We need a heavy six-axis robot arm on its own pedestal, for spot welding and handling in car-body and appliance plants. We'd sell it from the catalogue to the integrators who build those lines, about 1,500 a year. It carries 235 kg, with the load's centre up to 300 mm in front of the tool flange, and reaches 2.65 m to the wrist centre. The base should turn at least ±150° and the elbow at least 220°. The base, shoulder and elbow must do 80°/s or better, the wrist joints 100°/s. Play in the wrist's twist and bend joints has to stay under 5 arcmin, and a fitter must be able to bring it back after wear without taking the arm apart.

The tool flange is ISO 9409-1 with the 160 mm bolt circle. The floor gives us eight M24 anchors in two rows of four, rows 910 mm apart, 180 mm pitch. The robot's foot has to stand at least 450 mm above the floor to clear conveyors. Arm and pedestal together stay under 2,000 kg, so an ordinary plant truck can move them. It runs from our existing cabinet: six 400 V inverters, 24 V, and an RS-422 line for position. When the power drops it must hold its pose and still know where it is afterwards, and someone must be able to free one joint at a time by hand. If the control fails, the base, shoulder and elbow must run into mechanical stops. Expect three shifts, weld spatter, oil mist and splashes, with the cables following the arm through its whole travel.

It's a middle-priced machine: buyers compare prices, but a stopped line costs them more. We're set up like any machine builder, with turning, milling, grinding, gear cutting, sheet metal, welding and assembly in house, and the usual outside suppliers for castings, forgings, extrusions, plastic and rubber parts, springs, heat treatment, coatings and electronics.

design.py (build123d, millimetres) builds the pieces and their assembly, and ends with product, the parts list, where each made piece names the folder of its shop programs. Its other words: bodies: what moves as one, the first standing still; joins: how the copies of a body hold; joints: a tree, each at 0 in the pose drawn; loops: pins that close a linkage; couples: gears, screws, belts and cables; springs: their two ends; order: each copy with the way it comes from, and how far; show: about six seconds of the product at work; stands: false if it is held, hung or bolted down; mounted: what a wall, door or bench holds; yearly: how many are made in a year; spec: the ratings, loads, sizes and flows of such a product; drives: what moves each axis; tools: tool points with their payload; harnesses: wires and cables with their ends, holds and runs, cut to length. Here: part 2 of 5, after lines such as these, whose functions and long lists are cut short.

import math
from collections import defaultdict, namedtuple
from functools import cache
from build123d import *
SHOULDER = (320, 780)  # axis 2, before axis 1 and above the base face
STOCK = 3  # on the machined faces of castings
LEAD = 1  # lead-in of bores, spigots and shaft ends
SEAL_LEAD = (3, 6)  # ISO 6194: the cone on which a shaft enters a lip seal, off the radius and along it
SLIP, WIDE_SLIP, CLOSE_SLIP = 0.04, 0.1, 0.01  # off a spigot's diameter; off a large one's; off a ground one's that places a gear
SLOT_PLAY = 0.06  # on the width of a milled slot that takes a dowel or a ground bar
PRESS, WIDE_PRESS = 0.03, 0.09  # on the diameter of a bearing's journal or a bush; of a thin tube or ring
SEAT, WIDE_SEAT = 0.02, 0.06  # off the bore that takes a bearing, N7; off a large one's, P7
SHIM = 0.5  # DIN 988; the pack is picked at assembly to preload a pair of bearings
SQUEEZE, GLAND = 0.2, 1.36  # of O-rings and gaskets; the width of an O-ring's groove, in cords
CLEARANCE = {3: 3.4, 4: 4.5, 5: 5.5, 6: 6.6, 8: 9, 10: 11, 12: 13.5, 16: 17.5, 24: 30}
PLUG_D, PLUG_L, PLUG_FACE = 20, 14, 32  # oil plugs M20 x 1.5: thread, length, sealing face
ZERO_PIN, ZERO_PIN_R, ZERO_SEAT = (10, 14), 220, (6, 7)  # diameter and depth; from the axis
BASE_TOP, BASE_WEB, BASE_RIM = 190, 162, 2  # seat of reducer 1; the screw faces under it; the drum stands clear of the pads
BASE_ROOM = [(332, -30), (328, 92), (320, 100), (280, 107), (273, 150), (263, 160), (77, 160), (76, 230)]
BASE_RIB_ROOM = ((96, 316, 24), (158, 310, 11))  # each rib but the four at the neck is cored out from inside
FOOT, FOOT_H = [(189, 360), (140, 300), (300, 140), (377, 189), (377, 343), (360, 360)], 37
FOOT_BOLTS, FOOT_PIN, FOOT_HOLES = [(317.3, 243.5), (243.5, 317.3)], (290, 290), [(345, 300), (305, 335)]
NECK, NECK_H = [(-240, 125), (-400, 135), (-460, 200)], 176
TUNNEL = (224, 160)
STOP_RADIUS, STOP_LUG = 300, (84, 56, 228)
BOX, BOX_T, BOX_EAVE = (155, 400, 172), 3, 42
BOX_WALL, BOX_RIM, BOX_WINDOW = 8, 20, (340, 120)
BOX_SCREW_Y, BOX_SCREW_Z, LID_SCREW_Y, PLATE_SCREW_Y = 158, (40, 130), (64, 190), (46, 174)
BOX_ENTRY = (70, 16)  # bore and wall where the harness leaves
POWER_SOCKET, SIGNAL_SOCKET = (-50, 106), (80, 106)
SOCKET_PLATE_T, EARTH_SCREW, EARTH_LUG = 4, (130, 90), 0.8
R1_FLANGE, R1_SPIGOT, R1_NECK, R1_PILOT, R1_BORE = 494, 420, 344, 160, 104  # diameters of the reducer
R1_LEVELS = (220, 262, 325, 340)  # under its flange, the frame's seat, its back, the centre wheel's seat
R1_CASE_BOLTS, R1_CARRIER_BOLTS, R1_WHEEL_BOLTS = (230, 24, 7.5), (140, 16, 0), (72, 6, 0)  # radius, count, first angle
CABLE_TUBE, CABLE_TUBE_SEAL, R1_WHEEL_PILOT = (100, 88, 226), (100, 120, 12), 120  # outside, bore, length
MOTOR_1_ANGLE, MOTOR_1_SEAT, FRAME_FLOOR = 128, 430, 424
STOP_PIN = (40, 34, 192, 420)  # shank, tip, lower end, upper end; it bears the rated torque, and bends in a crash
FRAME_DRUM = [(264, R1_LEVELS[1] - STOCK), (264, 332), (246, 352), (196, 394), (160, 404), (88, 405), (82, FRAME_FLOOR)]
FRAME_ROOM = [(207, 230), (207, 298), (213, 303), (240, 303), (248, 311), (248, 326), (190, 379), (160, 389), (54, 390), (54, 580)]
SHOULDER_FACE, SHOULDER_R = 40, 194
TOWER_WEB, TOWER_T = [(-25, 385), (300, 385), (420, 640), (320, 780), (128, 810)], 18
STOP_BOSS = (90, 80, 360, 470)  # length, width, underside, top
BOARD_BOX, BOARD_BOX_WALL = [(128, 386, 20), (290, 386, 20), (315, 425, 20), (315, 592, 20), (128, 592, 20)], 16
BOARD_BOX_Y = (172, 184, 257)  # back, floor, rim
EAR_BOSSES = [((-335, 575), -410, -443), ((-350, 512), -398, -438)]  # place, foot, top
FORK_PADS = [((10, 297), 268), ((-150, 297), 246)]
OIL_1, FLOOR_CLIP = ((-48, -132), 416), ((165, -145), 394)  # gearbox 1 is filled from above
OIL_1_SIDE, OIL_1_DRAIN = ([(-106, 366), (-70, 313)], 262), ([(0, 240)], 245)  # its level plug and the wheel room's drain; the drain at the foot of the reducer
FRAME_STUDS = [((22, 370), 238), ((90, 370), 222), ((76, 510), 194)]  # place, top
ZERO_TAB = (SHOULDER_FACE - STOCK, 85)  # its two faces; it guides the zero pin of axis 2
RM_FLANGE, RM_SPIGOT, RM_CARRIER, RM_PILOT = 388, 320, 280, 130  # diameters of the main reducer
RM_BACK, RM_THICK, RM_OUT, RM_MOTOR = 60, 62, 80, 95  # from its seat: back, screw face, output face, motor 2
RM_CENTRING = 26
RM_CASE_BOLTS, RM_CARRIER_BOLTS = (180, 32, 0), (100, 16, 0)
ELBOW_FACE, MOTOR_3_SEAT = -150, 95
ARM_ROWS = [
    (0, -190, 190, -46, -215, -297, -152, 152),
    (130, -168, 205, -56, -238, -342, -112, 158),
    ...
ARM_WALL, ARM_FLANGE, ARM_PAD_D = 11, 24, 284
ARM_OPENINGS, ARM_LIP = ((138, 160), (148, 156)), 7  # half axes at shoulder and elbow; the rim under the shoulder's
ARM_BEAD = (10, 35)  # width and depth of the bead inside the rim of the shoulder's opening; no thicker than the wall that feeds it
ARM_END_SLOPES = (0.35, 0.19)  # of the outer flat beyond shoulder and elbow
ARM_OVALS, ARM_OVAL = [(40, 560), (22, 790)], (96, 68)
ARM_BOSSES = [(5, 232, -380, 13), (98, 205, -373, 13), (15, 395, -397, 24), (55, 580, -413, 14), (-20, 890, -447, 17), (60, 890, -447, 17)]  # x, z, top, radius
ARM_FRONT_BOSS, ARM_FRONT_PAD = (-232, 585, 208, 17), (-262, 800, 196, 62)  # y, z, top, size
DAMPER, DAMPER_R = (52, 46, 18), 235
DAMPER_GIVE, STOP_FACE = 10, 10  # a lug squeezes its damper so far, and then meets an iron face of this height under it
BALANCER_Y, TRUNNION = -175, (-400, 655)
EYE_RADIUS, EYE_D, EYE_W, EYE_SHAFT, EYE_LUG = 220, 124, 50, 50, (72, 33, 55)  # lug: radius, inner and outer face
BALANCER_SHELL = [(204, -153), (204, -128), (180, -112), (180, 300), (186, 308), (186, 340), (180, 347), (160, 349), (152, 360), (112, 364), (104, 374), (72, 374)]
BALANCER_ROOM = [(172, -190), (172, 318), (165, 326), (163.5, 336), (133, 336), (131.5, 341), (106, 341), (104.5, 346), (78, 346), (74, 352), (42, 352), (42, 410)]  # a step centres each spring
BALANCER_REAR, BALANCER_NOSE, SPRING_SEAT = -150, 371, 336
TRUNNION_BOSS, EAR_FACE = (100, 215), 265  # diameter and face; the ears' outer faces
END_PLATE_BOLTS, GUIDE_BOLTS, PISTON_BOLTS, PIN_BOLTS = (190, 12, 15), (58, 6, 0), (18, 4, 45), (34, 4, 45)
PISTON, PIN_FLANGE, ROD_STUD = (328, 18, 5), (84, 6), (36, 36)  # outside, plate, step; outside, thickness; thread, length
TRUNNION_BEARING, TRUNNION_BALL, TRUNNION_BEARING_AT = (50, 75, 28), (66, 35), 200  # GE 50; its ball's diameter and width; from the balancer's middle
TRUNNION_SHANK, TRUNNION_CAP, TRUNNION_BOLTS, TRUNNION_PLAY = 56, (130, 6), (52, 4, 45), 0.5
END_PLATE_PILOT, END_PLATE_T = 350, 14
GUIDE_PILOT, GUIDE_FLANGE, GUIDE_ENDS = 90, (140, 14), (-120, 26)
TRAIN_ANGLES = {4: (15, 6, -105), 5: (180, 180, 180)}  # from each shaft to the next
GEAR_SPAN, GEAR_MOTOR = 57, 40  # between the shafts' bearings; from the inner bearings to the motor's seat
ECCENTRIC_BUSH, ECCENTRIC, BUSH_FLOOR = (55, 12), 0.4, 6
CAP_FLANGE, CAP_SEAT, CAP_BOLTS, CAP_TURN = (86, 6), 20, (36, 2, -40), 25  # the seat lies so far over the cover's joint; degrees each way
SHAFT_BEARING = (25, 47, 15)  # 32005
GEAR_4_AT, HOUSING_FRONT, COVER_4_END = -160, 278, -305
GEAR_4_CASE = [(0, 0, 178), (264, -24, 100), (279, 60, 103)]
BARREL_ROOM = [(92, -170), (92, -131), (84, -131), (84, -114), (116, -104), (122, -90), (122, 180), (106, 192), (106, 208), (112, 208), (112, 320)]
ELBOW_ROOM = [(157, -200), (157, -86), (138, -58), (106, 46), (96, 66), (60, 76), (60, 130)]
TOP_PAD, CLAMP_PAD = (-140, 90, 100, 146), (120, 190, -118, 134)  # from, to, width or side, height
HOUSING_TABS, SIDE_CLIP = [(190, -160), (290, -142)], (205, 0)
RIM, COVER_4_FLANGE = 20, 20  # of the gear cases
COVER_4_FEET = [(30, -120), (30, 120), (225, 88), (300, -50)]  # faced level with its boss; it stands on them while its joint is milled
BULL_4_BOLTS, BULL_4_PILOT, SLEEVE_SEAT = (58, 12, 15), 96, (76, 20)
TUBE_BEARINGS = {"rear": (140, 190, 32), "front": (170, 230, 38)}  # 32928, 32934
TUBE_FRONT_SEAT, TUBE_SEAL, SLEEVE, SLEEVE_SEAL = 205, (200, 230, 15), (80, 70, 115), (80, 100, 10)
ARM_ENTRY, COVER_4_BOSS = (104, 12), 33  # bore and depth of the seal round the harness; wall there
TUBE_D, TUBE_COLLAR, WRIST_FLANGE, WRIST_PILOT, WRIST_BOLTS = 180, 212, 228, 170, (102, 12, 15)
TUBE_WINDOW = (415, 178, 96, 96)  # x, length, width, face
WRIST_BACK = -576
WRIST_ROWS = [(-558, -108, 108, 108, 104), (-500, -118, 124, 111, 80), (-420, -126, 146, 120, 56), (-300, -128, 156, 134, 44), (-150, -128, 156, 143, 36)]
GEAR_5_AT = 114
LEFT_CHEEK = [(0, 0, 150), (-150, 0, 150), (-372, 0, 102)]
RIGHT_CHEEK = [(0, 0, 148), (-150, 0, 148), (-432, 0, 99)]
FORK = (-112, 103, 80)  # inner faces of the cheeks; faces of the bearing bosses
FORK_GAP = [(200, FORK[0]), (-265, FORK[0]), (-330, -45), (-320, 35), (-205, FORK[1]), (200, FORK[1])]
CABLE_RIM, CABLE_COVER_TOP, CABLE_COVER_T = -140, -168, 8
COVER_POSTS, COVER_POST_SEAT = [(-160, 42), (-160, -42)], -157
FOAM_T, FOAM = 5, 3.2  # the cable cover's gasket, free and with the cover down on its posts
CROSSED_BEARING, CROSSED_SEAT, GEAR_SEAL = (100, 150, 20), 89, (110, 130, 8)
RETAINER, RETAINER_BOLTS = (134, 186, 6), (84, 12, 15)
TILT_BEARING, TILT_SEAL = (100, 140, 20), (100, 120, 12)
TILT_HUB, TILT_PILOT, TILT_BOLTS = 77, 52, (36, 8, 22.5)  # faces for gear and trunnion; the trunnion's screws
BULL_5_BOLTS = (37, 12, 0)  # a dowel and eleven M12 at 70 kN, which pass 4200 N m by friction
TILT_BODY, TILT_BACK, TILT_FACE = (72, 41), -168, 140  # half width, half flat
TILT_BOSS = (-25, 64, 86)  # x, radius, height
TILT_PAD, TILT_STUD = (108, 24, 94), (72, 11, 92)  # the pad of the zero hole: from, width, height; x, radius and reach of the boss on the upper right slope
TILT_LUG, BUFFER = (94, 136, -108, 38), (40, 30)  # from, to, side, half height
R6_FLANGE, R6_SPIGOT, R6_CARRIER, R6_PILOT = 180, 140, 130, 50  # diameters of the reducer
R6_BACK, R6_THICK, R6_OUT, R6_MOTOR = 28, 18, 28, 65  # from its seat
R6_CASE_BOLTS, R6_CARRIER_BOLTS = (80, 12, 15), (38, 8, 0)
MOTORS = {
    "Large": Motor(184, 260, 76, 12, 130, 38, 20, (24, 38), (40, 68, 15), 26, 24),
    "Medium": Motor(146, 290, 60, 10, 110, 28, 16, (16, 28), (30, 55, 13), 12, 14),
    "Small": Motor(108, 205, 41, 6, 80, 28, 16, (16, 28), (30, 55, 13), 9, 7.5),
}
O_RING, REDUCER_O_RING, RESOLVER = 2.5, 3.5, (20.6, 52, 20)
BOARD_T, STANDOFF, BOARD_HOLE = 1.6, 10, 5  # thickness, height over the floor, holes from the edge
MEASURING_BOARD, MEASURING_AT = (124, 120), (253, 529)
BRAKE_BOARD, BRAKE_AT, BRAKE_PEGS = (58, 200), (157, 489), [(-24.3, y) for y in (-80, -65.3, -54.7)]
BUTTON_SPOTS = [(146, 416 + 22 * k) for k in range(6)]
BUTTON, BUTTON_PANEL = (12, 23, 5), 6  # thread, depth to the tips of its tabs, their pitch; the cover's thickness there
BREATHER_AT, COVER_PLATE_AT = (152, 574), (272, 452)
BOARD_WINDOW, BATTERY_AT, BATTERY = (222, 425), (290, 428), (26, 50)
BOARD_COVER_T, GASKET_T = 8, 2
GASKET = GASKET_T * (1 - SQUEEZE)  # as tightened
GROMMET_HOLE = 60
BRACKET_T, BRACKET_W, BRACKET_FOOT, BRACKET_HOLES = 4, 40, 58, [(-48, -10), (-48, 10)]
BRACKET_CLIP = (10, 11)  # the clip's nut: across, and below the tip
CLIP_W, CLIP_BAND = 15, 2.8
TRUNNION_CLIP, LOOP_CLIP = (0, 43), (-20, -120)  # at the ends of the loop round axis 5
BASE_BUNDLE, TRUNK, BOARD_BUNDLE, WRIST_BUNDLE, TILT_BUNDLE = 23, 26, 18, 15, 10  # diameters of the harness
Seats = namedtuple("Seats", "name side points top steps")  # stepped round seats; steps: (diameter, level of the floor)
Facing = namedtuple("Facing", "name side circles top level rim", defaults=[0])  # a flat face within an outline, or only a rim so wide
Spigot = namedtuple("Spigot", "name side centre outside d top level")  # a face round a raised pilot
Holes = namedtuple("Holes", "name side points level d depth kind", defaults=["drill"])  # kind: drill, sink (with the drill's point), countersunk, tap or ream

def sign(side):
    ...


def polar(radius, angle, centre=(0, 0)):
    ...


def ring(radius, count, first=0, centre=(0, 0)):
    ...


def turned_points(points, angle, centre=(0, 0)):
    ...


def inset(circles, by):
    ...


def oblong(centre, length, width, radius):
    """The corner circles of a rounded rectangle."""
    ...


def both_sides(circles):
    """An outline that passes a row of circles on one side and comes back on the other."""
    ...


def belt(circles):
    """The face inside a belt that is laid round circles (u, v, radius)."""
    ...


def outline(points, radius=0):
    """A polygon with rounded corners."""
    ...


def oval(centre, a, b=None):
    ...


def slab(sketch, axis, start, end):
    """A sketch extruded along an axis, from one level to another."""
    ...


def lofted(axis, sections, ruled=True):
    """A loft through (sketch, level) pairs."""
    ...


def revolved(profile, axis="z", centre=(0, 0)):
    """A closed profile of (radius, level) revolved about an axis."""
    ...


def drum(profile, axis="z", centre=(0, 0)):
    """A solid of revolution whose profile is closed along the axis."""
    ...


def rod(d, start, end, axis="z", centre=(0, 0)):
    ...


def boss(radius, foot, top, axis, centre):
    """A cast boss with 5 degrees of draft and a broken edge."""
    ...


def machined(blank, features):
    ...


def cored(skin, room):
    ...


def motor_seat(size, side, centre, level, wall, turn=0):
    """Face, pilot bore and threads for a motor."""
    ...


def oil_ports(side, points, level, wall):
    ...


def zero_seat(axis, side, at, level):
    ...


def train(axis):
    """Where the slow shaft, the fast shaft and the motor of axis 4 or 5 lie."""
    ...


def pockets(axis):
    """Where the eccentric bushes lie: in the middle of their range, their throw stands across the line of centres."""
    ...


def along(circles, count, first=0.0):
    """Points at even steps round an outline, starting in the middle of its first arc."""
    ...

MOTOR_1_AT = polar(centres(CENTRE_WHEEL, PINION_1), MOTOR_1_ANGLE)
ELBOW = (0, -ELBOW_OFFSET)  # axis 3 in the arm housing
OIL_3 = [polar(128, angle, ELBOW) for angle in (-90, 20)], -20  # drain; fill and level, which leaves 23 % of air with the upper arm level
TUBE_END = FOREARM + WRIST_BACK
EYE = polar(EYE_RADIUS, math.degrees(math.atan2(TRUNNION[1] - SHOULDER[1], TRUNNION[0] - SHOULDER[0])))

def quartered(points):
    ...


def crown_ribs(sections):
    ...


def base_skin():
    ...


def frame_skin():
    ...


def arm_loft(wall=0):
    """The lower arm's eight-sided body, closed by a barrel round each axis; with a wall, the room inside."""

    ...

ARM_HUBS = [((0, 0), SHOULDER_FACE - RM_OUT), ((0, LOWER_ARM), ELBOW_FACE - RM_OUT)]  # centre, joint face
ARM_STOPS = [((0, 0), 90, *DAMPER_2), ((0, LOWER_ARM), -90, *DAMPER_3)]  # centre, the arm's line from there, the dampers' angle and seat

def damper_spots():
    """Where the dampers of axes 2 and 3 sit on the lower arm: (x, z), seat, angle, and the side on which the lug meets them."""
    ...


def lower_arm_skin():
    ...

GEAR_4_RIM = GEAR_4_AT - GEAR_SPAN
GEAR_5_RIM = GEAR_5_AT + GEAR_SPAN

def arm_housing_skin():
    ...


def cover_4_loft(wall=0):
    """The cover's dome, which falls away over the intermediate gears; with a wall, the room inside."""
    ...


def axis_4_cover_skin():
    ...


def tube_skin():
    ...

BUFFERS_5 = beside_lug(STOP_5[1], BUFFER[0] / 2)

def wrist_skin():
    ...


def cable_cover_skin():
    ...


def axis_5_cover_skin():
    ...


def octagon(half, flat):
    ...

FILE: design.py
@cache
def tilt_skin():
    half, flat = TILT_BODY
    x, r, height = TILT_BOSS
    with BuildPart() as housing:
        add(slab(outline(octagon(half - 1, flat), 8), "x", TILT_BACK - STOCK, 100))
        add(drum([(68, 74), (83, 94), (83, 110), (R6_FLANGE / 2, 116), (R6_FLANGE / 2, TILT_FACE + STOCK)], "x"))
        add(rod(112, -TILT_HUB - STOCK, TILT_HUB + STOCK, "y"))
        add(drum([(r, 44), (r - 1, height - 8), (r - 8, height - 2), (r - 20, height)], "z", (x, 0)))
        add(slab(outline([(-flat + 1, 60), (flat - 1, 60), (flat - 4, height - 1), (-flat + 4, height - 1)], 3), "x", TILT_BACK - STOCK, x))
        start, end, side, reach = TILT_LUG
        add(slab(belt(oblong(((start + end) / 2, 0), end - start, 2 * reach, 4)), "y", side, -62))
        start, width, top = TILT_PAD
        add(slab(belt(oblong((0, top - 8), width, 16, 3)), "x", start, TILT_FACE - 2))
        x, r, reach = TILT_STUD
        add(Rot(45, 0, 0) * boss(r, 74, reach, "z", (x, 0)))
    return housing.part


# ================================================================ castings: cores and machining
DOWEL, GUIDE_PIN = (8, 20), (16, 40)  # ISO 2338
DOWEL_FLOAT = 0.5  # each way along a dowel's slot
TOOLING = 6.8  # holes by which a casting is screwed to the machine's plate


def dowel_holes(side, points, level):
    return Holes("dowel holes", side, points, level, DOWEL[0], DOWEL[1] / 2 + 1, "ream")


def dowel_slot(side, centre, at, level):
    """For a dowel that only clocks a piece. It points at the dowel or pilot that centres the piece, so that their distance needn't match."""
    toward = math.degrees(math.atan2(at[1] - centre[1], at[0] - centre[0]))
    ends = [(*polar(k * DOWEL_FLOAT, toward, at), (DOWEL[0] + SLOT_PLAY) / 2) for k in (1, -1)]
    return Facing("dowel slot", side, ends, level + sign(side), level - sign(side) * (DOWEL[1] / 2 + 1))


BOX_MIDDLE = BASE_RIM + BOX[2] / 2
BOX_SCREWS = [(k * BOX_SCREW_Y, z) for k in (1, -1) for z in BOX_SCREW_Z]
PLATE_SCREWS = [(y, BOX_MIDDLE + z) for y, z in quartered([(y, BOX[2] / 2 - 13) for y in PLATE_SCREW_Y])]
LID_SCREWS = [(x - BOX[0] / 2, y) for x, y in quartered([((BOX[0] - BOX_RIM) / 2, y) for y in LID_SCREW_Y])]
BOX_ENTRY_AT = (-POWER_SOCKET[0], POWER_SOCKET[1])


def base_room():
    width, height = TUNNEL
    with BuildPart() as room:
        add(drum(BASE_ROOM))
        add([pocket for pocket in crown_ribs(BASE_RIB_ROOM) if pocket.center().X > 0 or abs(pocket.center().Y) > width / 2])
        add(slab(outline([(-width / 2 - 2, -30), (width / 2 + 2, -30), (width / 2 - 2, height), (-width / 2 + 2, height)], 8), "x", NECK[2][0] - 30, -230))
    return room.part


def base_features():
    carrier = ring(*R1_CARRIER_BOLTS)
    return [
        Holes("tooling holes", "+z", ring(252, 4, 45), 176, TOOLING, 20),
        Holes("tooling holes", "+z", quartered(FOOT_HOLES), FOOT_H + 2, TOOLING, FOOT_H + 6),
        *[Facing("foot", "-z", oblong(at, 256, 240, 12), -STOCK - 1, 0) for at in quartered([(258, 250)])],
        Seats("screw faces", "-z", carrier, BASE_WEB - 6, [(28, BASE_WEB)]),
        Seats("seat of reducer 1", "+z", [(0, 0)], BASE_TOP + 6, [(R1_NECK + 16, BASE_TOP), (R1_PILOT, BASE_WEB - 4)]),
        Seats("washer faces", "+z", quartered(FOOT_BOLTS), 110, [(48, FOOT_H)]),
        Holes("reducer screws", "+z", carrier, BASE_TOP, CLEARANCE[16], 32),
        Holes("foot screws", "-z", quartered(FOOT_BOLTS), 0, CLEARANCE[24], FOOT_H + 1),
        Holes("guide pin holes", "-z", quartered([FOOT_PIN])[::2], 0, GUIDE_PIN[0], FOOT_H + 3, "ream"),
        Holes("box screws", "-x", BOX_SCREWS, NECK[2][0], 6, 14, "tap"),
        Holes("earth screw", "-x", [EARTH_SCREW], NECK[2][0], 6, 14, "tap"),
        zero_seat(1, "-y", (0, 143), -288),
    ]


def make_base():
    return machined(cored(base_skin(), base_room()), base_features())


BOARD_COVER_SCREWS = [(x, z) for x in (116, 327) for z in (440, 540)] + [(x, z) for x in (160, 275) for z in (374, 604)]
WEB_CLIP, RISER_ANGLE, SEAL_1_SEAT, SHOULDER_FLOOR = (120, 490), 20, 406, SHOULDER_FACE + RM_BACK + 6
OIL_2 = [polar(150, angle, SHOULDER) for angle in (90, 32, -72)]  # fill; level, which leaves 15 % of air; drain
EARS = [("+y", BALANCER_Y + EAR_FACE), ("-y", BALANCER_Y - EAR_FACE)]


def board_holes(size, centre=(0, 0), hand=1):
    """One in each corner; a long board has one more half way. In the frame a board's x runs backward."""
    beside = [(centre[0] + hand * (size[0] / 2 - BOARD_HOLE), centre[1])]
    return [(u, v) for u, v, _ in oblong(centre, *size, BOARD_HOLE)] + beside * (size == BRAKE_BOARD)


def frame_room():
    back, floor, rim = BOARD_BOX_Y
    inside = belt(inset(BOARD_BOX, BOARD_BOX_WALL))
    with BuildPart() as room:
        add(slab(inside, "y", SHOULDER_FACE + TOWER_T + 1, back))
        add([rod(2 * SHOULDER_R - 8, 0, 132, "y", SHOULDER), drum(FRAME_DRUM)], mode=Mode.SUBTRACT)
        add(slab(inside, "y", floor, rim + 20))
        add(rod(GROMMET_HOLE, SHOULDER_FACE - 0.5, floor + 1, "y", BOARD_WINDOW))
        add(drum(FRAME_ROOM))
        add([slab(belt(oblong(at, 92, 54, 6)), "y", face - 32, face) for at, face in FORK_PADS], mode=Mode.SUBTRACT)
        add(rod(MOTORS["Large"].pilot - 2 * STOCK, 398, 460, "z", MOTOR_1_AT))
        add(rod(104, 330, 400, "z", MOTOR_1_AT))
        add(rod(STOP_PIN[0] - 2 * STOCK, STOP_BOSS[2] - 10, STOP_PIN[3] - STOCK, "z", (STOP_RADIUS, 0)))
        add(drum([(RM_SPIGOT / 2 - STOCK, 0), (RM_SPIGOT / 2 - STOCK, SHOULDER_FLOOR), (62, SHOULDER_FLOOR), (62, 160)], "y", SHOULDER))
    return room.part


def frame_features():
    seat = R1_LEVELS[1]
    _, _, low, high = STOP_BOSS
    _, floor, rim = BOARD_BOX_Y
    pin, pilot, back, motor = [(STOP_RADIUS, 0)], MOTORS["Large"].pilot, SHOULDER_FLOOR, SHOULDER_FACE + RM_MOTOR
    return [
        Holes("tooling holes", "-z", [(-295, -225), (-280, -150), (-285, -70), (-205, -250), (-250, -170)], 317, TOOLING, 28),
        Seats("seat of reducer 1", "-z", [(0, 0)], seat - 6, [(534, seat), (R1_SPIGOT, seat + 42)]),
        Facing("stop pin face", "-z", oblong((STOP_RADIUS + 12, 0), 84, 88, 12), low - 16, low),
        Seats("stop pin bore", "-z", pin, low - 1, [(STOP_PIN[0] + 6, low), (STOP_PIN[0], STOP_PIN[3])]),
        Seats("seal bore", "-z", [(0, 0)], SEAL_1_SEAT - 18, [(140, SEAL_1_SEAT - CABLE_TUBE_SEAL[2] - 1), (CABLE_TUBE_SEAL[1], SEAL_1_SEAT)]),
        bracket_holes("+z", BASE_BUNDLE, RISER_ANGLE, FRAME_FLOOR),
        Seats("stop screw face", "+z", pin, high + 6, [(24, high - 12)]),
        *motor_seat("Large", "+z", MOTOR_1_AT, MOTOR_1_SEAT, 14, MOTOR_1_ANGLE),
        *oil_ports("+z", [OIL_1[0]], OIL_1[1], 30),
        *oil_ports("+y", *OIL_1_SIDE, 30),
        Holes("oil way", "+y", OIL_1_SIDE[0][:1], OIL_1_SIDE[1], 12, 78),
        *[Holes("equipment thread", "+y", [at], top, 8, 12, "tap") for at, top in FRAME_STUDS],
        *[Holes("equipment thread", "-y", [at], top, 12, 16, "tap") for at, _, top in EAR_BOSSES],
        zero_seat(1, "-y", (0, 280), -FRAME_DRUM[0][0]),
        Holes("zero of axis 2", "+y", [polar(ZERO_PIN_R, 90, SHOULDER)], ZERO_TAB[1], ZERO_PIN[0], ZERO_TAB[1] - ZERO_TAB[0] + 2, "ream"),
        Seats("seat of reducer 2", "-y", [SHOULDER], SHOULDER_FACE - 6, [(RM_FLANGE + 4, SHOULDER_FACE), (RM_SPIGOT, SHOULDER_FACE + RM_CENTRING + 2)]),
        Seats("pilot of motor 2", "-y", [SHOULDER], back - 1, [(pilot + 6, back), (pilot, motor + STOCK + 1)]),
        Seats("seat of motor 2", "+y", [SHOULDER], motor + 6, [(262, motor), (pilot, motor - 2 * LEAD)]),
        motor_seat("Large", "+y", SHOULDER, motor, motor - back)[-1],
        *oil_ports("+y", OIL_2, 122, 18),
        Facing("board cover seat", "+y", inset(BOARD_BOX, -2), rim + 6, rim),
        *[Seats("trunnion bore", side, [TRUNNION], face + sign(side) * 6, [(146, face), (TRUNNION_SHANK, face - sign(side) * 48)]) for side, face in EARS],
        *[Holes("pin screws", side, ring(*TRUNNION_BOLTS, TRUNNION), face, 6, 14, "tap") for side, face in EARS],
        Holes("reducer 1 screws", "-z", ring(*R1_CASE_BOLTS), seat, 12, 26, "tap"),
        Holes("reducer 2 screws", "-y", ring(*RM_CASE_BOLTS, SHOULDER), SHOULDER_FACE, 12, 24, "tap"),
        Holes("stop screw", "+z", pin, high - 12, CLEARANCE[10], high - STOP_PIN[3]),
        Holes("cover screws", "+y", BOARD_COVER_SCREWS, rim, 6, 14, "tap"),
        Holes("standoffs", "+y", board_holes(MEASURING_BOARD, MEASURING_AT) + board_holes(BRAKE_BOARD, BRAKE_AT, -1), floor, 3, 8, "tap"),
        Holes("battery clip screw", "+y", [(BATTERY_AT[0] - clip_reach(BATTERY[0]), BATTERY_AT[1])], floor, 6, 13, "tap"),
        Holes("clip screw", "-y", [WEB_CLIP], SHOULDER_FACE + 1, 6, 12, "tap"),
        Holes("clip screw", "+z", [FLOOR_CLIP[0]], FLOOR_CLIP[1], 6, 12, "tap"),
        *[Holes("fork lift pad", "+y", [(x + u, z + v) for u in (-30, 0, 30) for v in (-14, 14)], face, 12, 18, "tap") for (x, z), face in FORK_PADS],
    ]


def make_frame():
    return machined(cored(frame_skin(), frame_room()), frame_features())


ARM_CLIPS = [(ARM_OVALS[0], -378), (ARM_OVALS[1], -404)]  # on the outer wall, reached through the ovals
ARM_EARTH = (75, 0), ARM_HUBS[0][1] - ARM_FLANGE - 2


def bracket_shift(bundle):
    """From the middle of a bundle to the corner of the bracket that holds it."""
    return -bundle / 2 - CLIP_BAND, clip_reach(bundle) - BRACKET_CLIP[0]


def bracket_holes(side, bundle, angle, level, centre=(0, 0)):
    """The threads for a bracket that holds a bundle over a centre; its foot points away from the angle."""
    (a, b), hand = bracket_shift(bundle), -sign(side) if side[1] == "y" else sign(side)
    return Holes("bracket screws", side, turned_points([(u + a, hand * (v + b)) for u, v in BRACKET_HOLES], angle, centre), level, 6, 11, "tap")


def clip_reach(bundle):
    return bundle / 2 + 9


def shoulder_bead():
    """It stiffens the open hub against the arm's twist, and follows the slope of the outer flat."""
    (a, b), (width, depth) = ARM_OPENINGS[0], ARM_BEAD
    back = [(ARM_ROWS[0][5] + depth - ARM_END_SLOPES[0] * z, z) for z in (200, -200)]
    with BuildPart() as bead:
        add(slab(oval((0, 0), a + width, b + width), "y", -210, -400))
        add(slab(outline([*back, (-400, -200), (-400, 200)]), "x", -200, 200), mode=Mode.INTERSECT)
    return bead.part


def lower_arm_room():
    _, gap, _ = EYE_LUG
    recess = [(EYE[0] - 40, EYE[1], 80), (-160, -200, 36), (*EYE, EYE_D / 2 + 6), (-235, 130, 36)]  # rod and eye stay clear of it at both stops
    with BuildPart() as room:
        add(arm_loft(ARM_WALL))
        add(shoulder_bead(), mode=Mode.SUBTRACT)
        for (centre, face), (a, b) in zip(ARM_HUBS, ARM_OPENINGS):
            add(slab(oval(centre, a, b), "y", face - (165 if centre == (0, 0) else 90), -470))
            add(rod(ARM_PAD_D + 12, face - ARM_FLANGE - 2, 0, "y", centre), mode=Mode.SUBTRACT)
        length, width = ARM_OVAL
        for (x, z), seat in ARM_CLIPS:
            add(slab(belt([(x, z + k * (length - width) / 2, width / 2) for k in (1, -1)]), "y", -250, -120))
            add(rod(56, -460, seat, "y", (x, z)), mode=Mode.SUBTRACT)
        add(slab(belt(inset(recess, -ARM_WALL)), "y", BALANCER_Y - EYE_LUG[2] + 2, BALANCER_Y + EYE_LUG[2] - 2), mode=Mode.SUBTRACT)
        add(slab(belt(recess), "y", BALANCER_Y - gap, BALANCER_Y + gap))
        add(rod(EYE_SHAFT - 2 * STOCK, BALANCER_Y - EYE_LUG[2] - 2 * STOCK, BALANCER_Y + EYE_LUG[2] + 1, "y", EYE))
    return room.part


def lower_arm_features():
    lug = BALANCER_Y - EYE_LUG[2]
    features = []
    for end, (centre, face), angle in zip(("shoulder", "elbow"), ARM_HUBS, (90, -90)):
        bolts = ring(*RM_CARRIER_BOLTS, centre)
        features += [
            Seats(f"{end} joint face", "+y", [centre], face + 8, [(ARM_PAD_D + 4, face), (RM_PILOT, face - 8)]),
            Seats(f"{end} screw faces", "-y", bolts, face - ARM_FLANGE - 6, [(28, face - ARM_FLANGE)]),
            Holes("reducer screws", "+y", bolts, face, CLEARANCE[16], ARM_FLANGE + 1),
            bracket_holes("-y", TRUNK, angle, face - ARM_FLANGE - 2, centre),
        ]
    length, width, height = DAMPER
    for at, seat, angle, k in damper_spots():
        corners = turned_points([c[:2] for c in oblong((0, 6 * k), length + 56, width + 12, 11)], angle, at)
        step = turned_points([c[:2] for c in oblong((0, k * (width / 2 - DAMPER_GIVE + 13)), length + 28, 26, 11)], angle, at)
        features += [
            Facing("damper seat", "+y", [(*p, 11) for p in corners], seat + height + 2, seat),
            Facing("stop face", "+y", [(*p, 11) for p in step], seat + 1, seat - STOP_FACE),
            Holes("damper screw", "+y", [at], seat, 8, 20, "tap"),
        ]
    return features + [
        *[Holes(f"zero of axis {n}", "+y", [polar(ZERO_PIN_R, line, centre)], seat + height, *ZERO_PIN, "ream") for n, (centre, line, _, seat) in enumerate(ARM_STOPS, 2)],
        Holes("earth screw", "-y", [ARM_EARTH[0]], ARM_EARTH[1], 6, 21, "tap"),
        Seats("eye shaft bore", "-y", [EYE], lug - 30, [(PIN_FLANGE[0] + 4, lug), (EYE_SHAFT, BALANCER_Y + EYE_LUG[2] + 1)]),
        Holes("shaft screws", "-y", ring(*PIN_BOLTS, EYE), lug, 6, 14, "tap"),
        *[Holes("clip screw", "+y", [(x + 14, z)], seat, 6, 11, "tap") for (x, z), seat in ARM_CLIPS],
        *[Holes("equipment thread", "-y", [(x, z)], top, 10, 9, "tap") for x, z, top, _ in ARM_BOSSES],
        Holes("equipment thread", "+x", [ARM_FRONT_BOSS[:2]], ARM_FRONT_BOSS[2], 12, 12, "tap"),
    ]


def make_lower_arm():
    return machined(cored(lower_arm_skin(), lower_arm_room()), lower_arm_features())


COVER_4_SCREWS = along(inset(GEAR_4_CASE, RIM / 2), 14)
COVER_4_DOWELS = along(inset(GEAR_4_CASE, RIM / 2), 14, 0.5)[::7]
PAD_CLIP, TAB_CLIP = (145, -88), (GEAR_4_AT - 20, -194)


def arm_housing_room():
    with BuildPart() as oil:
        add(drum(ELBOW_ROOM, "y", ELBOW))
        add(rod(266, -200, 200, "x"), mode=Mode.SUBTRACT)
        add(drum(ELBOW_ROOM[:2], "y", ELBOW))
        add(rod(2 * ELBOW_ROOM[-1][0], -100, ELBOW_ROOM[-1][1], "y", ELBOW))
        add([rod(50, OIL_3[1] - 16, 80, "y", at) for at in OIL_3[0]], mode=Mode.SUBTRACT)
    with BuildPart() as room:
        add(drum(BARREL_ROOM, "x"))
        add(drum([(196, -200), (196, -114), (173, -106), (171, -74)], "y", ELBOW), mode=Mode.SUBTRACT)
        add(oil.part)
        add(slab(belt(inset(GEAR_4_CASE, RIM)), "x", GEAR_4_RIM - 20, GEAR_4_AT + 2))
        add(rod(MOTORS["Medium"].pilot - 2 * STOCK, GEAR_4_AT, GEAR_4_AT + GEAR_MOTOR + 20, "x", train(4)[2]))
    return room.part


def shaft_seats(side, axis, shoulder, mouth):
    """Pockets for the eccentric bushes of the intermediate shafts."""
    bush, up = ECCENTRIC_BUSH[0], sign(side)
    return Seats("bush pockets", side, pockets(axis), mouth + up * 6, [(bush + 8, mouth), (bush, shoulder - up * (SHAFT_BEARING[2] + BUSH_FLOOR))])


def cap_bolts(axis):
    """The screws of each setting cap."""
    radius, count, first = CAP_BOLTS
    return [ring(radius, count, first + toward, at) for at, toward in zip(pockets(axis), TRAIN_ANGLES[axis])]


def cap_seats(side, axis, joint):
    """The seats, bores, O-ring glands and threads of the setting caps, from outside the cover."""
    bush, up = ECCENTRIC_BUSH[0], sign(side)
    level = joint + up * CAP_SEAT
    return [
        Seats("cap seats and bores", side, pockets(axis), level + up * 8, [(CAP_FLANGE[0] + 2, level), (bush, joint - up * 0.5)]),
        Seats("cap glands", side, pockets(axis), level + up, [(bush + 12, level), (bush + 2 * GLAND * O_RING, level - up * (1 - SQUEEZE) * O_RING)]),
        Holes("cap screws", side, sum(cap_bolts(axis), []), level, 6, 12, "tap"),
    ]

def arm_housing_features():
    motor = train(4)[2]
    (_, rear, rear_w), (_, front, _) = TUBE_BEARINGS.values()
    start, end, width, height = TOP_PAD
    a, b, side, top = CLAMP_PAD
    return [
        Holes("tooling holes", "+x", [(y + k, z) for y, z in HOUSING_TABS for k in (-10, 10)], GEAR_4_AT + 4, TOOLING, 17),
        Holes("tooling holes", "+y", [(222, -160), (238, -146)], -14, TOOLING, 17),
        Holes("tooling holes", "+y", [(GEAR_4_AT - 42, -182)], 120, TOOLING, 17),
        Facing("cover seat", "-x", inset(GEAR_4_CASE, -2), GEAR_4_RIM - 6, GEAR_4_RIM),
        Seats("rear bearing", "-x", [(0, 0)], GEAR_4_AT - 2, [(rear + 10, GEAR_4_AT + 4), (rear - WIDE_SEAT, GEAR_4_AT + SHIM + rear_w), (rear - 16, GEAR_4_AT + rear_w + 18)]),
        shaft_seats("-x", 4, GEAR_4_AT, GEAR_4_AT + 4),
        Seats("front bearing and seal", "+x", [(0, 0)], HOUSING_FRONT + 6, [(front + 30, HOUSING_FRONT), (front - WIDE_SEAT, TUBE_FRONT_SEAT)]),
        *motor_seat("Medium", "+x", motor, GEAR_4_AT + GEAR_MOTOR, 12),
        Seats("seat of reducer 3", "-y", [ELBOW], ELBOW_FACE - 30, [(RM_FLANGE + 4, ELBOW_FACE), (RM_SPIGOT, ELBOW_FACE + RM_CENTRING + 2)]),
        *motor_seat("Large", "+y", ELBOW, MOTOR_3_SEAT, 14),
        *oil_ports("+y", *OIL_3, 20),
        Holes("zero of axis 3", "-y", [polar(ZERO_PIN_R, -90, ELBOW)], -176, ZERO_PIN[0], 58, "ream"),
        zero_seat(4, "+z", (252, 0), 131),
        Holes("cover screws", "-x", COVER_4_SCREWS, GEAR_4_RIM, 8, 20, "tap"),
        dowel_holes("-x", COVER_4_DOWELS, GEAR_4_RIM),
        Holes("reducer 3 screws", "-y", ring(*RM_CASE_BOLTS, ELBOW), ELBOW_FACE, 12, 22, "tap"),
        Holes("equipment threads", "+z", [(x, k * (width / 2 - 14)) for x in (start + 40, end - 18) for k in (1, -1)], height, 12, 14, "tap"),
        Holes("equipment threads", "-y", [((a + b) / 2 + k, top - 24) for k in (-16, 16)], side, 10, 14, "tap"),
        Holes("clip screw", "+z", [PAD_CLIP], top, 6, 12, "tap"),
        Holes("clip screw", "+y", [SIDE_CLIP], 146, 6, 12, "tap"),
        Holes("clip screw", "+y", [TAB_CLIP], 120, 6, 17, "tap"),
    ]


def make_arm_housing():
    return machined(cored(arm_housing_skin(), arm_housing_room()), arm_housing_features())


OIL_4 = [(70, -100), (92, 70)], COVER_4_END + 10
SLEEVE_SEAL_AT = COVER_4_END + ARM_ENTRY[1] + 3


def axis_4_cover_room():
    with BuildPart() as room:
        add(cover_4_loft(8))
        posts = [(at, 20) for at in COVER_4_SCREWS] + [(at, 11) for at in COVER_4_DOWELS] + [(at, 58) for at in train(4)[:2]]
        add([rod(2 * r, COVER_4_END, GEAR_4_RIM + STOCK, "x", at) for at, r in posts], mode=Mode.SUBTRACT)
        add([rod(40, COVER_4_END, OIL_4[1] + PLUG_L, "x", at) for at in OIL_4[0]], mode=Mode.SUBTRACT)
        add(rod(150, COVER_4_END, COVER_4_END + COVER_4_BOSS, "x"), mode=Mode.SUBTRACT)
        add(rod(SLEEVE[0], COVER_4_END - 20, COVER_4_END + COVER_4_BOSS + 10, "x"))
    return room.part


def axis_4_cover_features():
    end = COVER_4_END
    return [
        Facing("joint face", "+x", inset(GEAR_4_CASE, -2), GEAR_4_RIM + 6, GEAR_4_RIM),
        *cap_seats("-x", 4, GEAR_4_RIM),
        Holes("screw holes", "+x", COVER_4_SCREWS, GEAR_4_RIM, CLEARANCE[8], COVER_4_FLANGE + 3),
        dowel_holes("+x", COVER_4_DOWELS[:1], GEAR_4_RIM),
        dowel_slot("+x", *COVER_4_DOWELS, GEAR_4_RIM),
        Seats("seal bore", "-x", [(0, 0)], end - 6, [(156, end), (ARM_ENTRY[0], end + ARM_ENTRY[1]), (SLEEVE_SEAL[1], SLEEVE_SEAL_AT + SLEEVE_SEAL[2]), (SLEEVE[0] + 6, end + COVER_4_BOSS + 2)]),
        Seats("feet", "-x", COVER_4_FEET, end - 6, [(26, end)]),
        Seats("screw faces", "-x", COVER_4_SCREWS, GEAR_4_RIM - COVER_4_FLANGE - 5, [(22, GEAR_4_RIM - COVER_4_FLANGE)]),
        *oil_ports("-x", *OIL_4, PLUG_L + 1),
        bracket_holes("-x", WRIST_BUNDLE, -90, end),
    ]


def make_axis_4_cover():
    return machined(cored(axis_4_cover_skin(), axis_4_cover_room()), axis_4_cover_features())


TUBE_COVER_SCREWS = [(TUBE_WINDOW[0] + u, v) for u, v in quartered([(66, 29)])]
TUBE_SHOULDER = TUBE_FRONT_SEAT + TUBE_BEARINGS["front"][2]
TUBE_FLANGE_T, TUBE_RECESS, TUBE_RIM = 22, 8, 17
WRIST_DOWEL = [(0, WRIST_BOLTS[0])]


def tube_window(by=0):
    x, length, width, _ = TUBE_WINDOW
    return [(x + k * (length - width) / 2, 0, width / 2 - by) for k in (1, -1)]


def tube_room():
    with BuildPart() as room:
        add(drum([(44, GEAR_4_AT - 40), (44, -120), (56, -104), (56, 165), (72, 200), (74, 240), (79, 260), (79, TUBE_END - 40), (68, TUBE_END - 26), (46, TUBE_END - 26), (46, TUBE_END + 40)], "x"))
        add(lofted("y", [(belt(tube_window(TUBE_RIM)), 40), (belt(tube_window(TUBE_RIM + 2)), TUBE_WINDOW[3] + 25)]))
    return room.part


def tube_turning():
    """The turned outlines, as (radius, x) from the rear forward: bearing seats and seal land; flange."""
    rear, front = ((d + PRESS) / 2 for d, _, _ in TUBE_BEARINGS.values())
    seal, flange = TUBE_SEAL[0] / 2, WRIST_FLANGE / 2
    return [
        [(rear - LEAD, GEAR_4_AT), (rear, GEAR_4_AT + LEAD), (rear, -110)],
        [(front - 2, 188), (front, 196), (front, TUBE_SHOULDER), (seal - 3.5, TUBE_SHOULDER), (seal, TUBE_SHOULDER + 8), (seal, HOUSING_FRONT + 3)],
        [(TUBE_D / 2 + 1, TUBE_END - 28), (TUBE_D / 2 + 1, TUBE_END - TUBE_FLANGE_T), (flange - LEAD, TUBE_END - TUBE_FLANGE_T), (flange, TUBE_END - TUBE_FLANGE_T + LEAD), (flange, TUBE_END + 5)],
    ]


def tube_features():
    return [
        Seats("gear seat", "-x", [(0, 0)], GEAR_4_AT - 6, [(160, GEAR_4_AT), (BULL_4_PILOT, GEAR_4_AT + TUBE_RECESS)]),
        Seats("wrist seat", "+x", [(0, 0)], TUBE_END + 6, [(WRIST_FLANGE + 12, TUBE_END), (WRIST_PILOT, TUBE_END - TUBE_RECESS)]),
        Holes("gear screws", "-x", ring(*BULL_4_BOLTS), GEAR_4_AT, 10, 22, "tap"),
        dowel_holes("-x", [(BULL_4_BOLTS[0], 0)], GEAR_4_AT),
        Holes("wrist screws", "+x", ring(*WRIST_BOLTS), TUBE_END, CLEARANCE[12], TUBE_FLANGE_T + 1),
        dowel_holes("+x", WRIST_DOWEL, TUBE_END),
        bracket_holes("+x", WRIST_BUNDLE, 90, TUBE_END - TUBE_RECESS),
        Holes("cover screws", "+y", TUBE_COVER_SCREWS, TUBE_WINDOW[3], 6, 11, "tap"),
        *[Holes("boss recess", side, [(535, 0)], sign(side) * 99, 18, 6, "sink") for side in ("+y", "-y")],
        zero_seat(4, "+z", (291, 0), TUBE_COLLAR / 2),
    ]


def make_arm_tube():
    with BuildPart() as tube:
        add(cored(tube_skin(), tube_room()))
        for line in tube_turning():
            add(revolved([*line, (WRIST_FLANGE, line[-1][1]), (WRIST_FLANGE, line[0][1])], "x"), mode=Mode.SUBTRACT)
    return machined(tube.part, tube_features())


COVER_5_SCREWS = along(inset(both_sides(LEFT_CHEEK), RIM / 2), 26, 0.5)
COVER_5_DOWELS = along(inset(both_sides(LEFT_CHEEK), RIM / 2), 26)[::13]
CABLE_FLOOR, CHEEK_CLIP = FORK[0] - 12, (-262, -32)
TILT_SHOULDER, CROSSED_TOP = GEAR_5_AT - TILT_BEARING[2], CROSSED_SEAT + CROSSED_BEARING[2]
ZERO_5 = 28  # above the middle, where a pin passes the tool flange


def wrist_room():
    right, left, _ = FORK
    _, fast, motor = train(5)
    small = MOTORS["Small"]
    with BuildSketch() as clear_of_gap:
        add(outline(FORK_GAP, 50))
        offset(amount=10)
    with BuildPart() as room:
        add(lofted("x", [(belt(oblong(((a + b) / 2, 0), b - a - 20, 2 * half - 20, r - 10)), max(x, WRIST_BACK + 36)) for x, a, b, half, r in WRIST_ROWS], ruled=False))
        add(slab(clear_of_gap.sketch, "z", -200, 200), mode=Mode.SUBTRACT)
        add(rod(176, -150, 150, "y", motor))
        add(slab(oval(motor, 400), "y", right, left - 2), mode=Mode.INTERSECT)
        add(slab(belt(oblong(motor, small.side + 2, small.side + 2, 20)), "y", GEAR_5_AT - GEAR_MOTOR - STOCK, left), mode=Mode.SUBTRACT)
        add(rod(74, left - 18, left, "y", fast), mode=Mode.SUBTRACT)
        add(rod(152, WRIST_BACK - 30, WRIST_BACK + 50, "x"))
        add(slab(belt(inset(both_sides(RIGHT_CHEEK), 18)), "y", CABLE_FLOOR, CABLE_COVER_TOP))
        add(slab(belt([(*motor, 87.5), (RIGHT_CHEEK[2][0], 0, 76)]), "y", CABLE_FLOOR - 1, -70))
        add(slab(belt(inset(both_sides(LEFT_CHEEK), RIM)), "y", GEAR_5_AT - 2, GEAR_5_RIM + 20))
        add(rod(small.pilot - 2 * STOCK, 50, GEAR_5_AT, "y", motor))
        add(rod(TILT_SEAL[1] - 2 * STOCK, CABLE_FLOOR - 1, GEAR_5_AT, "y"))
        add([rod(24, CABLE_FLOOR + 1, CABLE_RIM - 10, "y", at) for at in COVER_POSTS], mode=Mode.SUBTRACT)
    return room.part


def wrist_features():
    motor = train(5)[2]
    bearing, seal = TILT_BEARING[1] - WIDE_SEAT, TILT_SEAL[1]
    return [
        Facing("gear cover seat", "+y", inset(both_sides(LEFT_CHEEK), -2), GEAR_5_RIM + 6, GEAR_5_RIM),
        Seats("left bearing and seal", "+y", [(0, 0)], GEAR_5_AT + 2, [(RETAINER[1] + 4, CROSSED_TOP), (CROSSED_BEARING[1] - SEAT, CROSSED_SEAT), (GEAR_SEAL[1], FORK[2] - 2)]),
        Holes("retainer screws", "+y", ring(*RETAINER_BOLTS), CROSSED_TOP, 6, 12, "tap"),
        shaft_seats("+y", 5, GEAR_5_AT, GEAR_5_AT - 4),
        Seats("right bearing and seal", "-y", [(0, 0)], CABLE_FLOOR - 4, [(bearing + 10, CABLE_FLOOR + 2), (bearing, -TILT_SHOULDER), (seal, -FORK[2] + 2)]),
        Facing("cable cover seat", "-y", inset(both_sides(RIGHT_CHEEK), -2), CABLE_RIM - 6, CABLE_RIM + FOAM, 30),
        Seats("cover posts", "-y", COVER_POSTS, CABLE_RIM - 6, [(30, CABLE_RIM)]),
        zero_seat(5, "+x", (-118, ZERO_5), 145),
        *motor_seat("Small", "-y", motor, GEAR_5_AT - GEAR_MOTOR, 12),
        Spigot("flange and pilot", "-x", (0, 0), WRIST_FLANGE + 6, WRIST_PILOT - WIDE_SLIP, WRIST_BACK - 6, WRIST_BACK),
        Holes("gear cover screws", "+y", COVER_5_SCREWS, GEAR_5_RIM, 8, 19, "tap"),
        dowel_holes("+y", COVER_5_DOWELS, GEAR_5_RIM),
        Holes("cable cover screws", "-y", COVER_POSTS, CABLE_RIM, 8, 17, "tap"),
        # These threads pass the cheek; their screws go in with thread sealant, which is not drawn
        Holes("buffer threads", "-y", BUFFERS_5, CABLE_FLOOR, 8, 13, "tap"),
        Holes("clip screws", "-y", [CHEEK_CLIP, LOOP_CLIP], CABLE_FLOOR, 6, 13, "tap"),
        Holes("flange screws", "-x", ring(*WRIST_BOLTS), WRIST_BACK, 12, 21, "tap"),
        dowel_holes("-x", WRIST_DOWEL, WRIST_BACK),
    ]


def make_wrist_housing():
    return machined(cored(wrist_skin(), wrist_room()), wrist_features())


def cable_cover_room():
    rows = [(6, CABLE_RIM + 8), (7, CABLE_COVER_TOP + 17), (11, CABLE_COVER_TOP + 11), (26, CABLE_COVER_TOP + CABLE_COVER_T)]
    with BuildPart() as room:
        add(lofted("y", [(belt(inset(both_sides(RIGHT_CHEEK), by)), y) for by, y in rows]))
        add([boss(12, CABLE_COVER_TOP, CABLE_RIM + STOCK, "y", at) for at in COVER_POSTS], mode=Mode.SUBTRACT)
    return room.part


def cable_cover_features():
    return [
        Facing("joint face", "+y", inset(both_sides(RIGHT_CHEEK), -2), CABLE_RIM + 6, CABLE_RIM),
        Holes("screw holes", "+y", COVER_POSTS, CABLE_RIM, CLEARANCE[8], 20),
        Seats("counterbores", "-y", COVER_POSTS, CABLE_COVER_TOP - 2, [(15, COVER_POST_SEAT)]),
    ]


def make_cable_cover():
    return machined(cored(cable_cover_skin(), cable_cover_room()), cable_cover_features())


OIL_5 = [(-55, 105), (-232, -84)], GEAR_5_RIM + PLUG_L


def axis_5_cover_features():
    return [
        Facing("joint face", "-y", inset(both_sides(LEFT_CHEEK), -2), GEAR_5_RIM - 6, GEAR_5_RIM),
        *cap_seats("+y", 5, GEAR_5_RIM),
        Holes("screw holes", "-y", COVER_5_SCREWS, GEAR_5_RIM, CLEARANCE[8], 11),
        dowel_holes("-y", COVER_5_DOWELS[:1], GEAR_5_RIM),
        dowel_slot("-y", *COVER_5_DOWELS, GEAR_5_RIM),
        Holes("oil ports", "-y", OIL_5[0], GEAR_5_RIM, PLUG_D, PLUG_L + STOCK, "tap"),
        Seats("screw faces", "+y", COVER_5_SCREWS, GEAR_5_RIM + 14, [(17, GEAR_5_RIM + 8.5)]),
        oil_ports("+y", *OIL_5, PLUG_L)[0],
        Holes("blind holes", "+y", [(-94, k * 38) for k in (1, -1)], GEAR_5_RIM + 10, 8, 3, "sink"),
    ]


def make_axis_5_cover():
    return machined(axis_5_cover_skin(), axis_5_cover_features())


LID_6_SCREWS = quartered([(52, 52)])


TILT_ROOM = (57, 38)  # half width, half flat


def tilt_room():
    """Wider at the nose, round the flanges of motor 6 and its reducer."""
    half, flat = TILT_ROOM
    return lofted("x", [(outline(octagon(half + more / 5, flat + more), 4), x) for more, x in ((0, TILT_BACK - 30), (0, 40), (5, 55), (5, TILT_FACE + 30))])


def tilt_features():
    dowel, *gear_screws = ring(*BULL_5_BOLTS)
    wall = TILT_HUB - TILT_ROOM[0]
    return [
        Seats("seat of reducer 6", "+x", [(0, 0)], TILT_FACE + 6, [(R6_FLANGE + 6, TILT_FACE), (R6_SPIGOT, TILT_FACE - R6_BACK - 1)]),
        Holes("reducer screws", "+x", ring(*R6_CASE_BOLTS), TILT_FACE, 8, 17, "tap"),
        *[Seats("trunnion seat", side, [(0, 0)], sign(side) * (TILT_HUB + 6), [(118, sign(side) * TILT_HUB), (TILT_PILOT, sign(side) * (TILT_ROOM[0] - 2))]) for side in ("+y", "-y")],
        Holes("gear screws", "+y", gear_screws, TILT_HUB, 12, wall + 2, "tap"),
        dowel_holes("+y", [dowel], TILT_HUB),
        Holes("trunnion screws", "-y", ring(*TILT_BOLTS), -TILT_HUB, 10, wall + 1, "tap"),
        Facing("lid seat", "-x", oblong((0, 7), 150, 164, 24), TILT_BACK - 6, TILT_BACK),
        Holes("lid screws", "-x", LID_6_SCREWS, TILT_BACK, 5, 13, "tap"),
        zero_seat(5, "+x", (TILT_LUG[2] + 8, ZERO_5), TILT_LUG[1]),
        zero_seat(6, "+z", (128, 0), TILT_PAD[2]),
    ]


def make_tilt_housing():
    return machined(cored(tilt_skin(), tilt_room()), tilt_features())


@cache
def balancer_skin():
    d, face = TRUNNION_BOSS
    with BuildPart() as housing:
        add(drum(BALANCER_SHELL, "x"))
        add([boss(d / 2, k * 160, k * (face + STOCK), "y", (0, 0)) for k in (1, -1)])
    return housing.part


def balancer_room():
    return drum(BALANCER_ROOM, "x")


def balancer_features():
    (d, face), (_, outside, width), (ball, ball_width) = TRUNNION_BOSS, TRUNNION_BEARING, TRUNNION_BALL
    steps = [(d + 6, face), (outside - SEAT, TRUNNION_BEARING_AT - width / 2), (ball, TRUNNION_BEARING_AT - ball_width / 2 - 1.5)]
    return [
        Seats("end plate seat", "-x", [(0, 0)], BALANCER_REAR - 6, [(414, BALANCER_REAR), (END_PLATE_PILOT, BALANCER_REAR + 7)]),
        Seats("guide seat", "+x", [(0, 0)], BALANCER_NOSE + 6, [(220, BALANCER_NOSE), (GUIDE_PILOT, BALANCER_NOSE - 21)]),
        *[Seats("trunnion bearing seat", side, [(0, 0)], sign(side) * (face + 6), [(size, sign(side) * level) for size, level in steps]) for side in ("+y", "-y")],
        Holes("end plate screws", "-x", ring(*END_PLATE_BOLTS), BALANCER_REAR, 10, 36, "tap"),
        Holes("guide screws", "+x", ring(*GUIDE_BOLTS), BALANCER_NOSE, 8, 20, "tap"),
    ]


def make_balancer_housing():
    return machined(cored(balancer_skin(), balancer_room()), balancer_features())


def end_plate_skin():
    """z = 0 is the joint face; the dome lies toward +z."""
    return drum([(END_PLATE_PILOT / 2 + STOCK, -5), (END_PLATE_PILOT / 2 + STOCK + 1, -STOCK), (204, -STOCK), (203, END_PLATE_T + 2), (177, END_PLATE_T + 2), (160, 22), (76, 26), (70, 34)])


def end_plate_room():
    return drum([(168, -20), (166, 4), (160, 10), (146, 12), (66, 15), (60, 23)])


def end_plate_features():
    return [
        Holes("vents", "+z", ring(110, 4), 26, TOOLING, 18),
        Spigot("joint face and pilot", "-z", (0, 0), 414, END_PLATE_PILOT - WIDE_SLIP, -5, 0),
        Seats("screw faces", "+z", ring(*END_PLATE_BOLTS), END_PLATE_T + 6, [(22, END_PLATE_T)]),
        Holes("screw holes", "-z", ring(*END_PLATE_BOLTS), 0, CLEARANCE[10], END_PLATE_T + 3),
    ]


def make_end_plate():
    return machined(cored(end_plate_skin(), end_plate_room()), end_plate_features())


COVER_PLATE_SCREWS = ring(22, 2, 0, COVER_PLATE_AT)
BOARD_COVER_AT = BOARD_BOX_Y[2] + GASKET


@cache
def board_cover_skin():
    top = BOARD_COVER_AT + BOARD_COVER_T
    ends = [BUTTON_SPOTS[0], BUTTON_SPOTS[-1]]
    with BuildPart() as cover:
        add(lofted("y", [(belt(inset(BOARD_BOX, by)), y) for by, y in ((0, BOARD_COVER_AT - STOCK), (0.4, top - 1), (1.4, top))]))
        # A rim guards the brake buttons.
        add(lofted("y", [(belt([(*at, r) for at in ends]), y) for r, y in ((21, top - 1), (19, top + 5))]))
        add(lofted("y", [(belt([(*at, r) for at in ends]), y) for r, y in ((13, BOARD_COVER_AT + BUTTON_PANEL), (15, top + 6))]), mode=Mode.SUBTRACT)
        add(lofted("y", [(belt(oblong(COVER_PLATE_AT, 64 - less, 36 - less, 6)), y) for less, y in ((0, top - 1), (3, top + 5))]))
    return cover.part


def board_cover_features():
    return [
        Facing("joint face", "-y", inset(BOARD_BOX, -2), BOARD_COVER_AT - 6, BOARD_COVER_AT),
        Holes("screw holes", "-y", BOARD_COVER_SCREWS, BOARD_COVER_AT, CLEARANCE[6], BOARD_COVER_T + 0.5),
        Holes("button holes", "-y", BUTTON_SPOTS, BOARD_COVER_AT, BUTTON[0] + 0.2, BUTTON_PANEL + 1),
        Holes("breather thread", "+y", [BREATHER_AT], BOARD_COVER_AT + BOARD_COVER_T, 12, BOARD_COVER_T + STOCK, "tap"),
        Holes("plate threads", "+y", COVER_PLATE_SCREWS, BOARD_COVER_AT + BOARD_COVER_T + 5, 4, 9.1, "tap"),
    ]


def make_board_cover():
    return machined(board_cover_skin(), board_cover_features())


LID_OUTLINE, PLATE_OUTLINE = oblong((-BOX[0] / 2, 0), *BOX[:2], 4), oblong((0, BOX_MIDDLE), *BOX[1:], 4)
LID_WINDOW, PLATE_WINDOW = oblong((-BOX[0] / 2, 0), BOX[0] - 2 * BOX_RIM, BOX[1] - 2 * BOX_RIM, 8), oblong((0, BOX_MIDDLE), *BOX_WINDOW, 8)


def connector_box_skin():
    """x = 0 lies against the base."""
    length, width, height = BOX
    return slab(belt(oblong((0, BOX_MIDDLE + STOCK / 2), width, height + STOCK, 2)), "x", -length - STOCK, 0)


def connector_box_room():
    (length, width, height), (entry, wall), (y, z) = BOX, BOX_ENTRY, BOX_ENTRY_AT
    top = BASE_RIM + height
    with BuildPart() as room:
        add(slab(belt(oblong(((BOX_RIM - length - BOX_WALL) / 2, 0), length - BOX_RIM - BOX_WALL, width - 2 * BOX_WALL, 8)), "z", BASE_RIM + BOX_WALL, top - BOX_RIM))
        add(slab(belt([(y, z, entry / 2 + 10), (y, BASE_RIM, 36)]), "x", -wall, 0), mode=Mode.SUBTRACT)
        add(slab(belt(LID_WINDOW), "z", top - BOX_RIM, top + 20))
        add(slab(belt(PLATE_WINDOW), "x", -length - 20, BOX_RIM - length))
        add(drum([(entry / 2 + 2 * LEAD, -wall - LEAD), (entry / 2 - STOCK, STOCK + LEAD - wall), (entry / 2 - STOCK, 20)], "x", BOX_ENTRY_AT))
    return room.part


def connector_box_features():
    length, top = BOX[0], BASE_RIM + BOX[2]
    return [
        Facing("lid seat", "+z", inset(LID_OUTLINE, -8), top + 6, top),
        Facing("plate seat", "-x", inset(PLATE_OUTLINE, -8), -length - 6, -length),
        Seats("cable entry", "+x", [BOX_ENTRY_AT], 1, [(BOX_ENTRY[0] + 6, 0), (BOX_ENTRY[0], -BOX_ENTRY[1] - 1)]),
        Holes("lid screws", "+z", LID_SCREWS, top, 6, 13, "tap"),
        Holes("plate screws", "-x", PLATE_SCREWS, -length, 6, 13, "tap"),
        Holes("base screws", "+x", [*BOX_SCREWS, EARTH_SCREW], 0, CLEARANCE[6], BOX_WALL + 1),
        bracket_holes("-x", BASE_BUNDLE, 90, -BOX_ENTRY[1], BOX_ENTRY_AT),
    ]


def make_connector_box():
    return machined(cored(connector_box_skin(), connector_box_room()), connector_box_features())


# ================================================================ turned pieces and gears
Turned = namedtuple("Turned", "outside inside", defaults=[()])  # (radius, z), both with z rising
BEARING_FIT = 0.01  # k6


def stepped(start, *steps, edge=0.5, hollow=False):
    """An outline through steps of (diameter, end), with each outside corner broken."""
    out = -1 if hollow else 1
    radii = [-out * math.inf, *(d / 2 for d, _ in steps), -out * math.inf]
    ends, points = [start, *(z for _, z in steps)], []
    for before, r, after, a, b in zip(radii, radii[1:], radii[2:], ends, ends[1:]):
        points += [(r - out * edge, a), (r, a + edge)] if out * (r - before) > edge else [(r, a)]
        points += [(r, b - edge), (r - out * edge, b)] if out * (r - after) > edge else [(r, b)]
    return points


def bore(start, *steps, edge=0.5):
    return stepped(start, *steps, edge=edge, hollow=True)


def seal_lead(points, d, end):
    """The outline, with the broken corner at that end of a diameter widened into a cone for a lip seal."""
    k = min((k for k, (r, _) in enumerate(points) if r == d / 2), key=lambda k: abs(points[k][1] - end))
    inward = 1 if points[k][1] > end else -1
    cone = {k: (d / 2, end + inward * SEAL_LEAD[1]), k - inward: (d / 2 - SEAL_LEAD[0], end)}
    return [cone.get(n, p) for n, p in enumerate(points)]


def turned(shape):
    return revolved([*shape.outside, *shape.inside[::-1]]) if shape.inside else drum(shape.outside)


def tip_diameter(gear):
    return gear.module * (gear.teeth + 2 + 2 * gear.shift)


@cache
def tooth_gaps(gear):
    """The ring outside the teeth that a 20 degree hob generates; a gap lies on +x."""
    m, pressure = gear.module, math.radians(20)
    pitch, nose = m * gear.teeth / 2, 0.2 * m
    half = math.pi * m / 4 + gear.thin / 2 - gear.shift * m * math.tan(pressure)  # of the hob's tooth, on the pitch line
    deep = (1.25 - gear.shift) * m - nose
    flat = half - deep * math.tan(pressure) - nose / math.cos(pressure)

    def touched(reach, lean, roll):
        x, y = pitch - reach * math.cos(lean), reach * math.sin(lean)
        return math.hypot(x, y), math.degrees(math.atan2(y, x) + roll / pitch)

    action = math.pi / 2 - pressure
    root = [touched(deep / math.cos(lean) + nose, lean, flat - deep * math.tan(lean)) for lean in (0, 0.7 * action, action)]
    first = deep / math.cos(action) + nose
    last = pitch * math.cos(action) - math.sqrt((tip_diameter(gear) / 2 + 0.2) ** 2 - (pitch * math.sin(action)) ** 2)
    arcs = 3 if gear.teeth < 30 else 1
    flank = [touched(reach, action, half - reach / math.sin(action)) for reach in (first + (last - first) * k / (2 * arcs) for k in range(2 * arcs + 1))]
    edges, step = [], 360 / gear.teeth
    for k in range(gear.teeth):
        edges += [Edge.make_three_point_arc(*(polar(r, k * step + side * a) for r, a in arc)) for side in (1, -1) for arc in (root, *(flank[2 * n:2 * n + 3] for n in range(arcs)))]
        edges.append(Edge.make_line(*(polar(root[0][0], k * step + side * root[0][1]) for side in (1, -1))))
        edges.append(Edge.make_line(polar(flank[-1][0], k * step + flank[-1][1]), polar(flank[-1][0], (k + 1) * step - flank[-1][1])))
    return Face(Wire.make_circle(pitch + 4 * m), Wire.combine(edges))


def cut_teeth(shape, gear, span, more=()):
    with BuildPart() as piece:
        add(turned(shape))
        add(slab(tooth_gaps(gear), "z", *span), mode=Mode.SUBTRACT)
        for tool in more:
            add(tool, mode=Mode.SUBTRACT)
    return piece.part
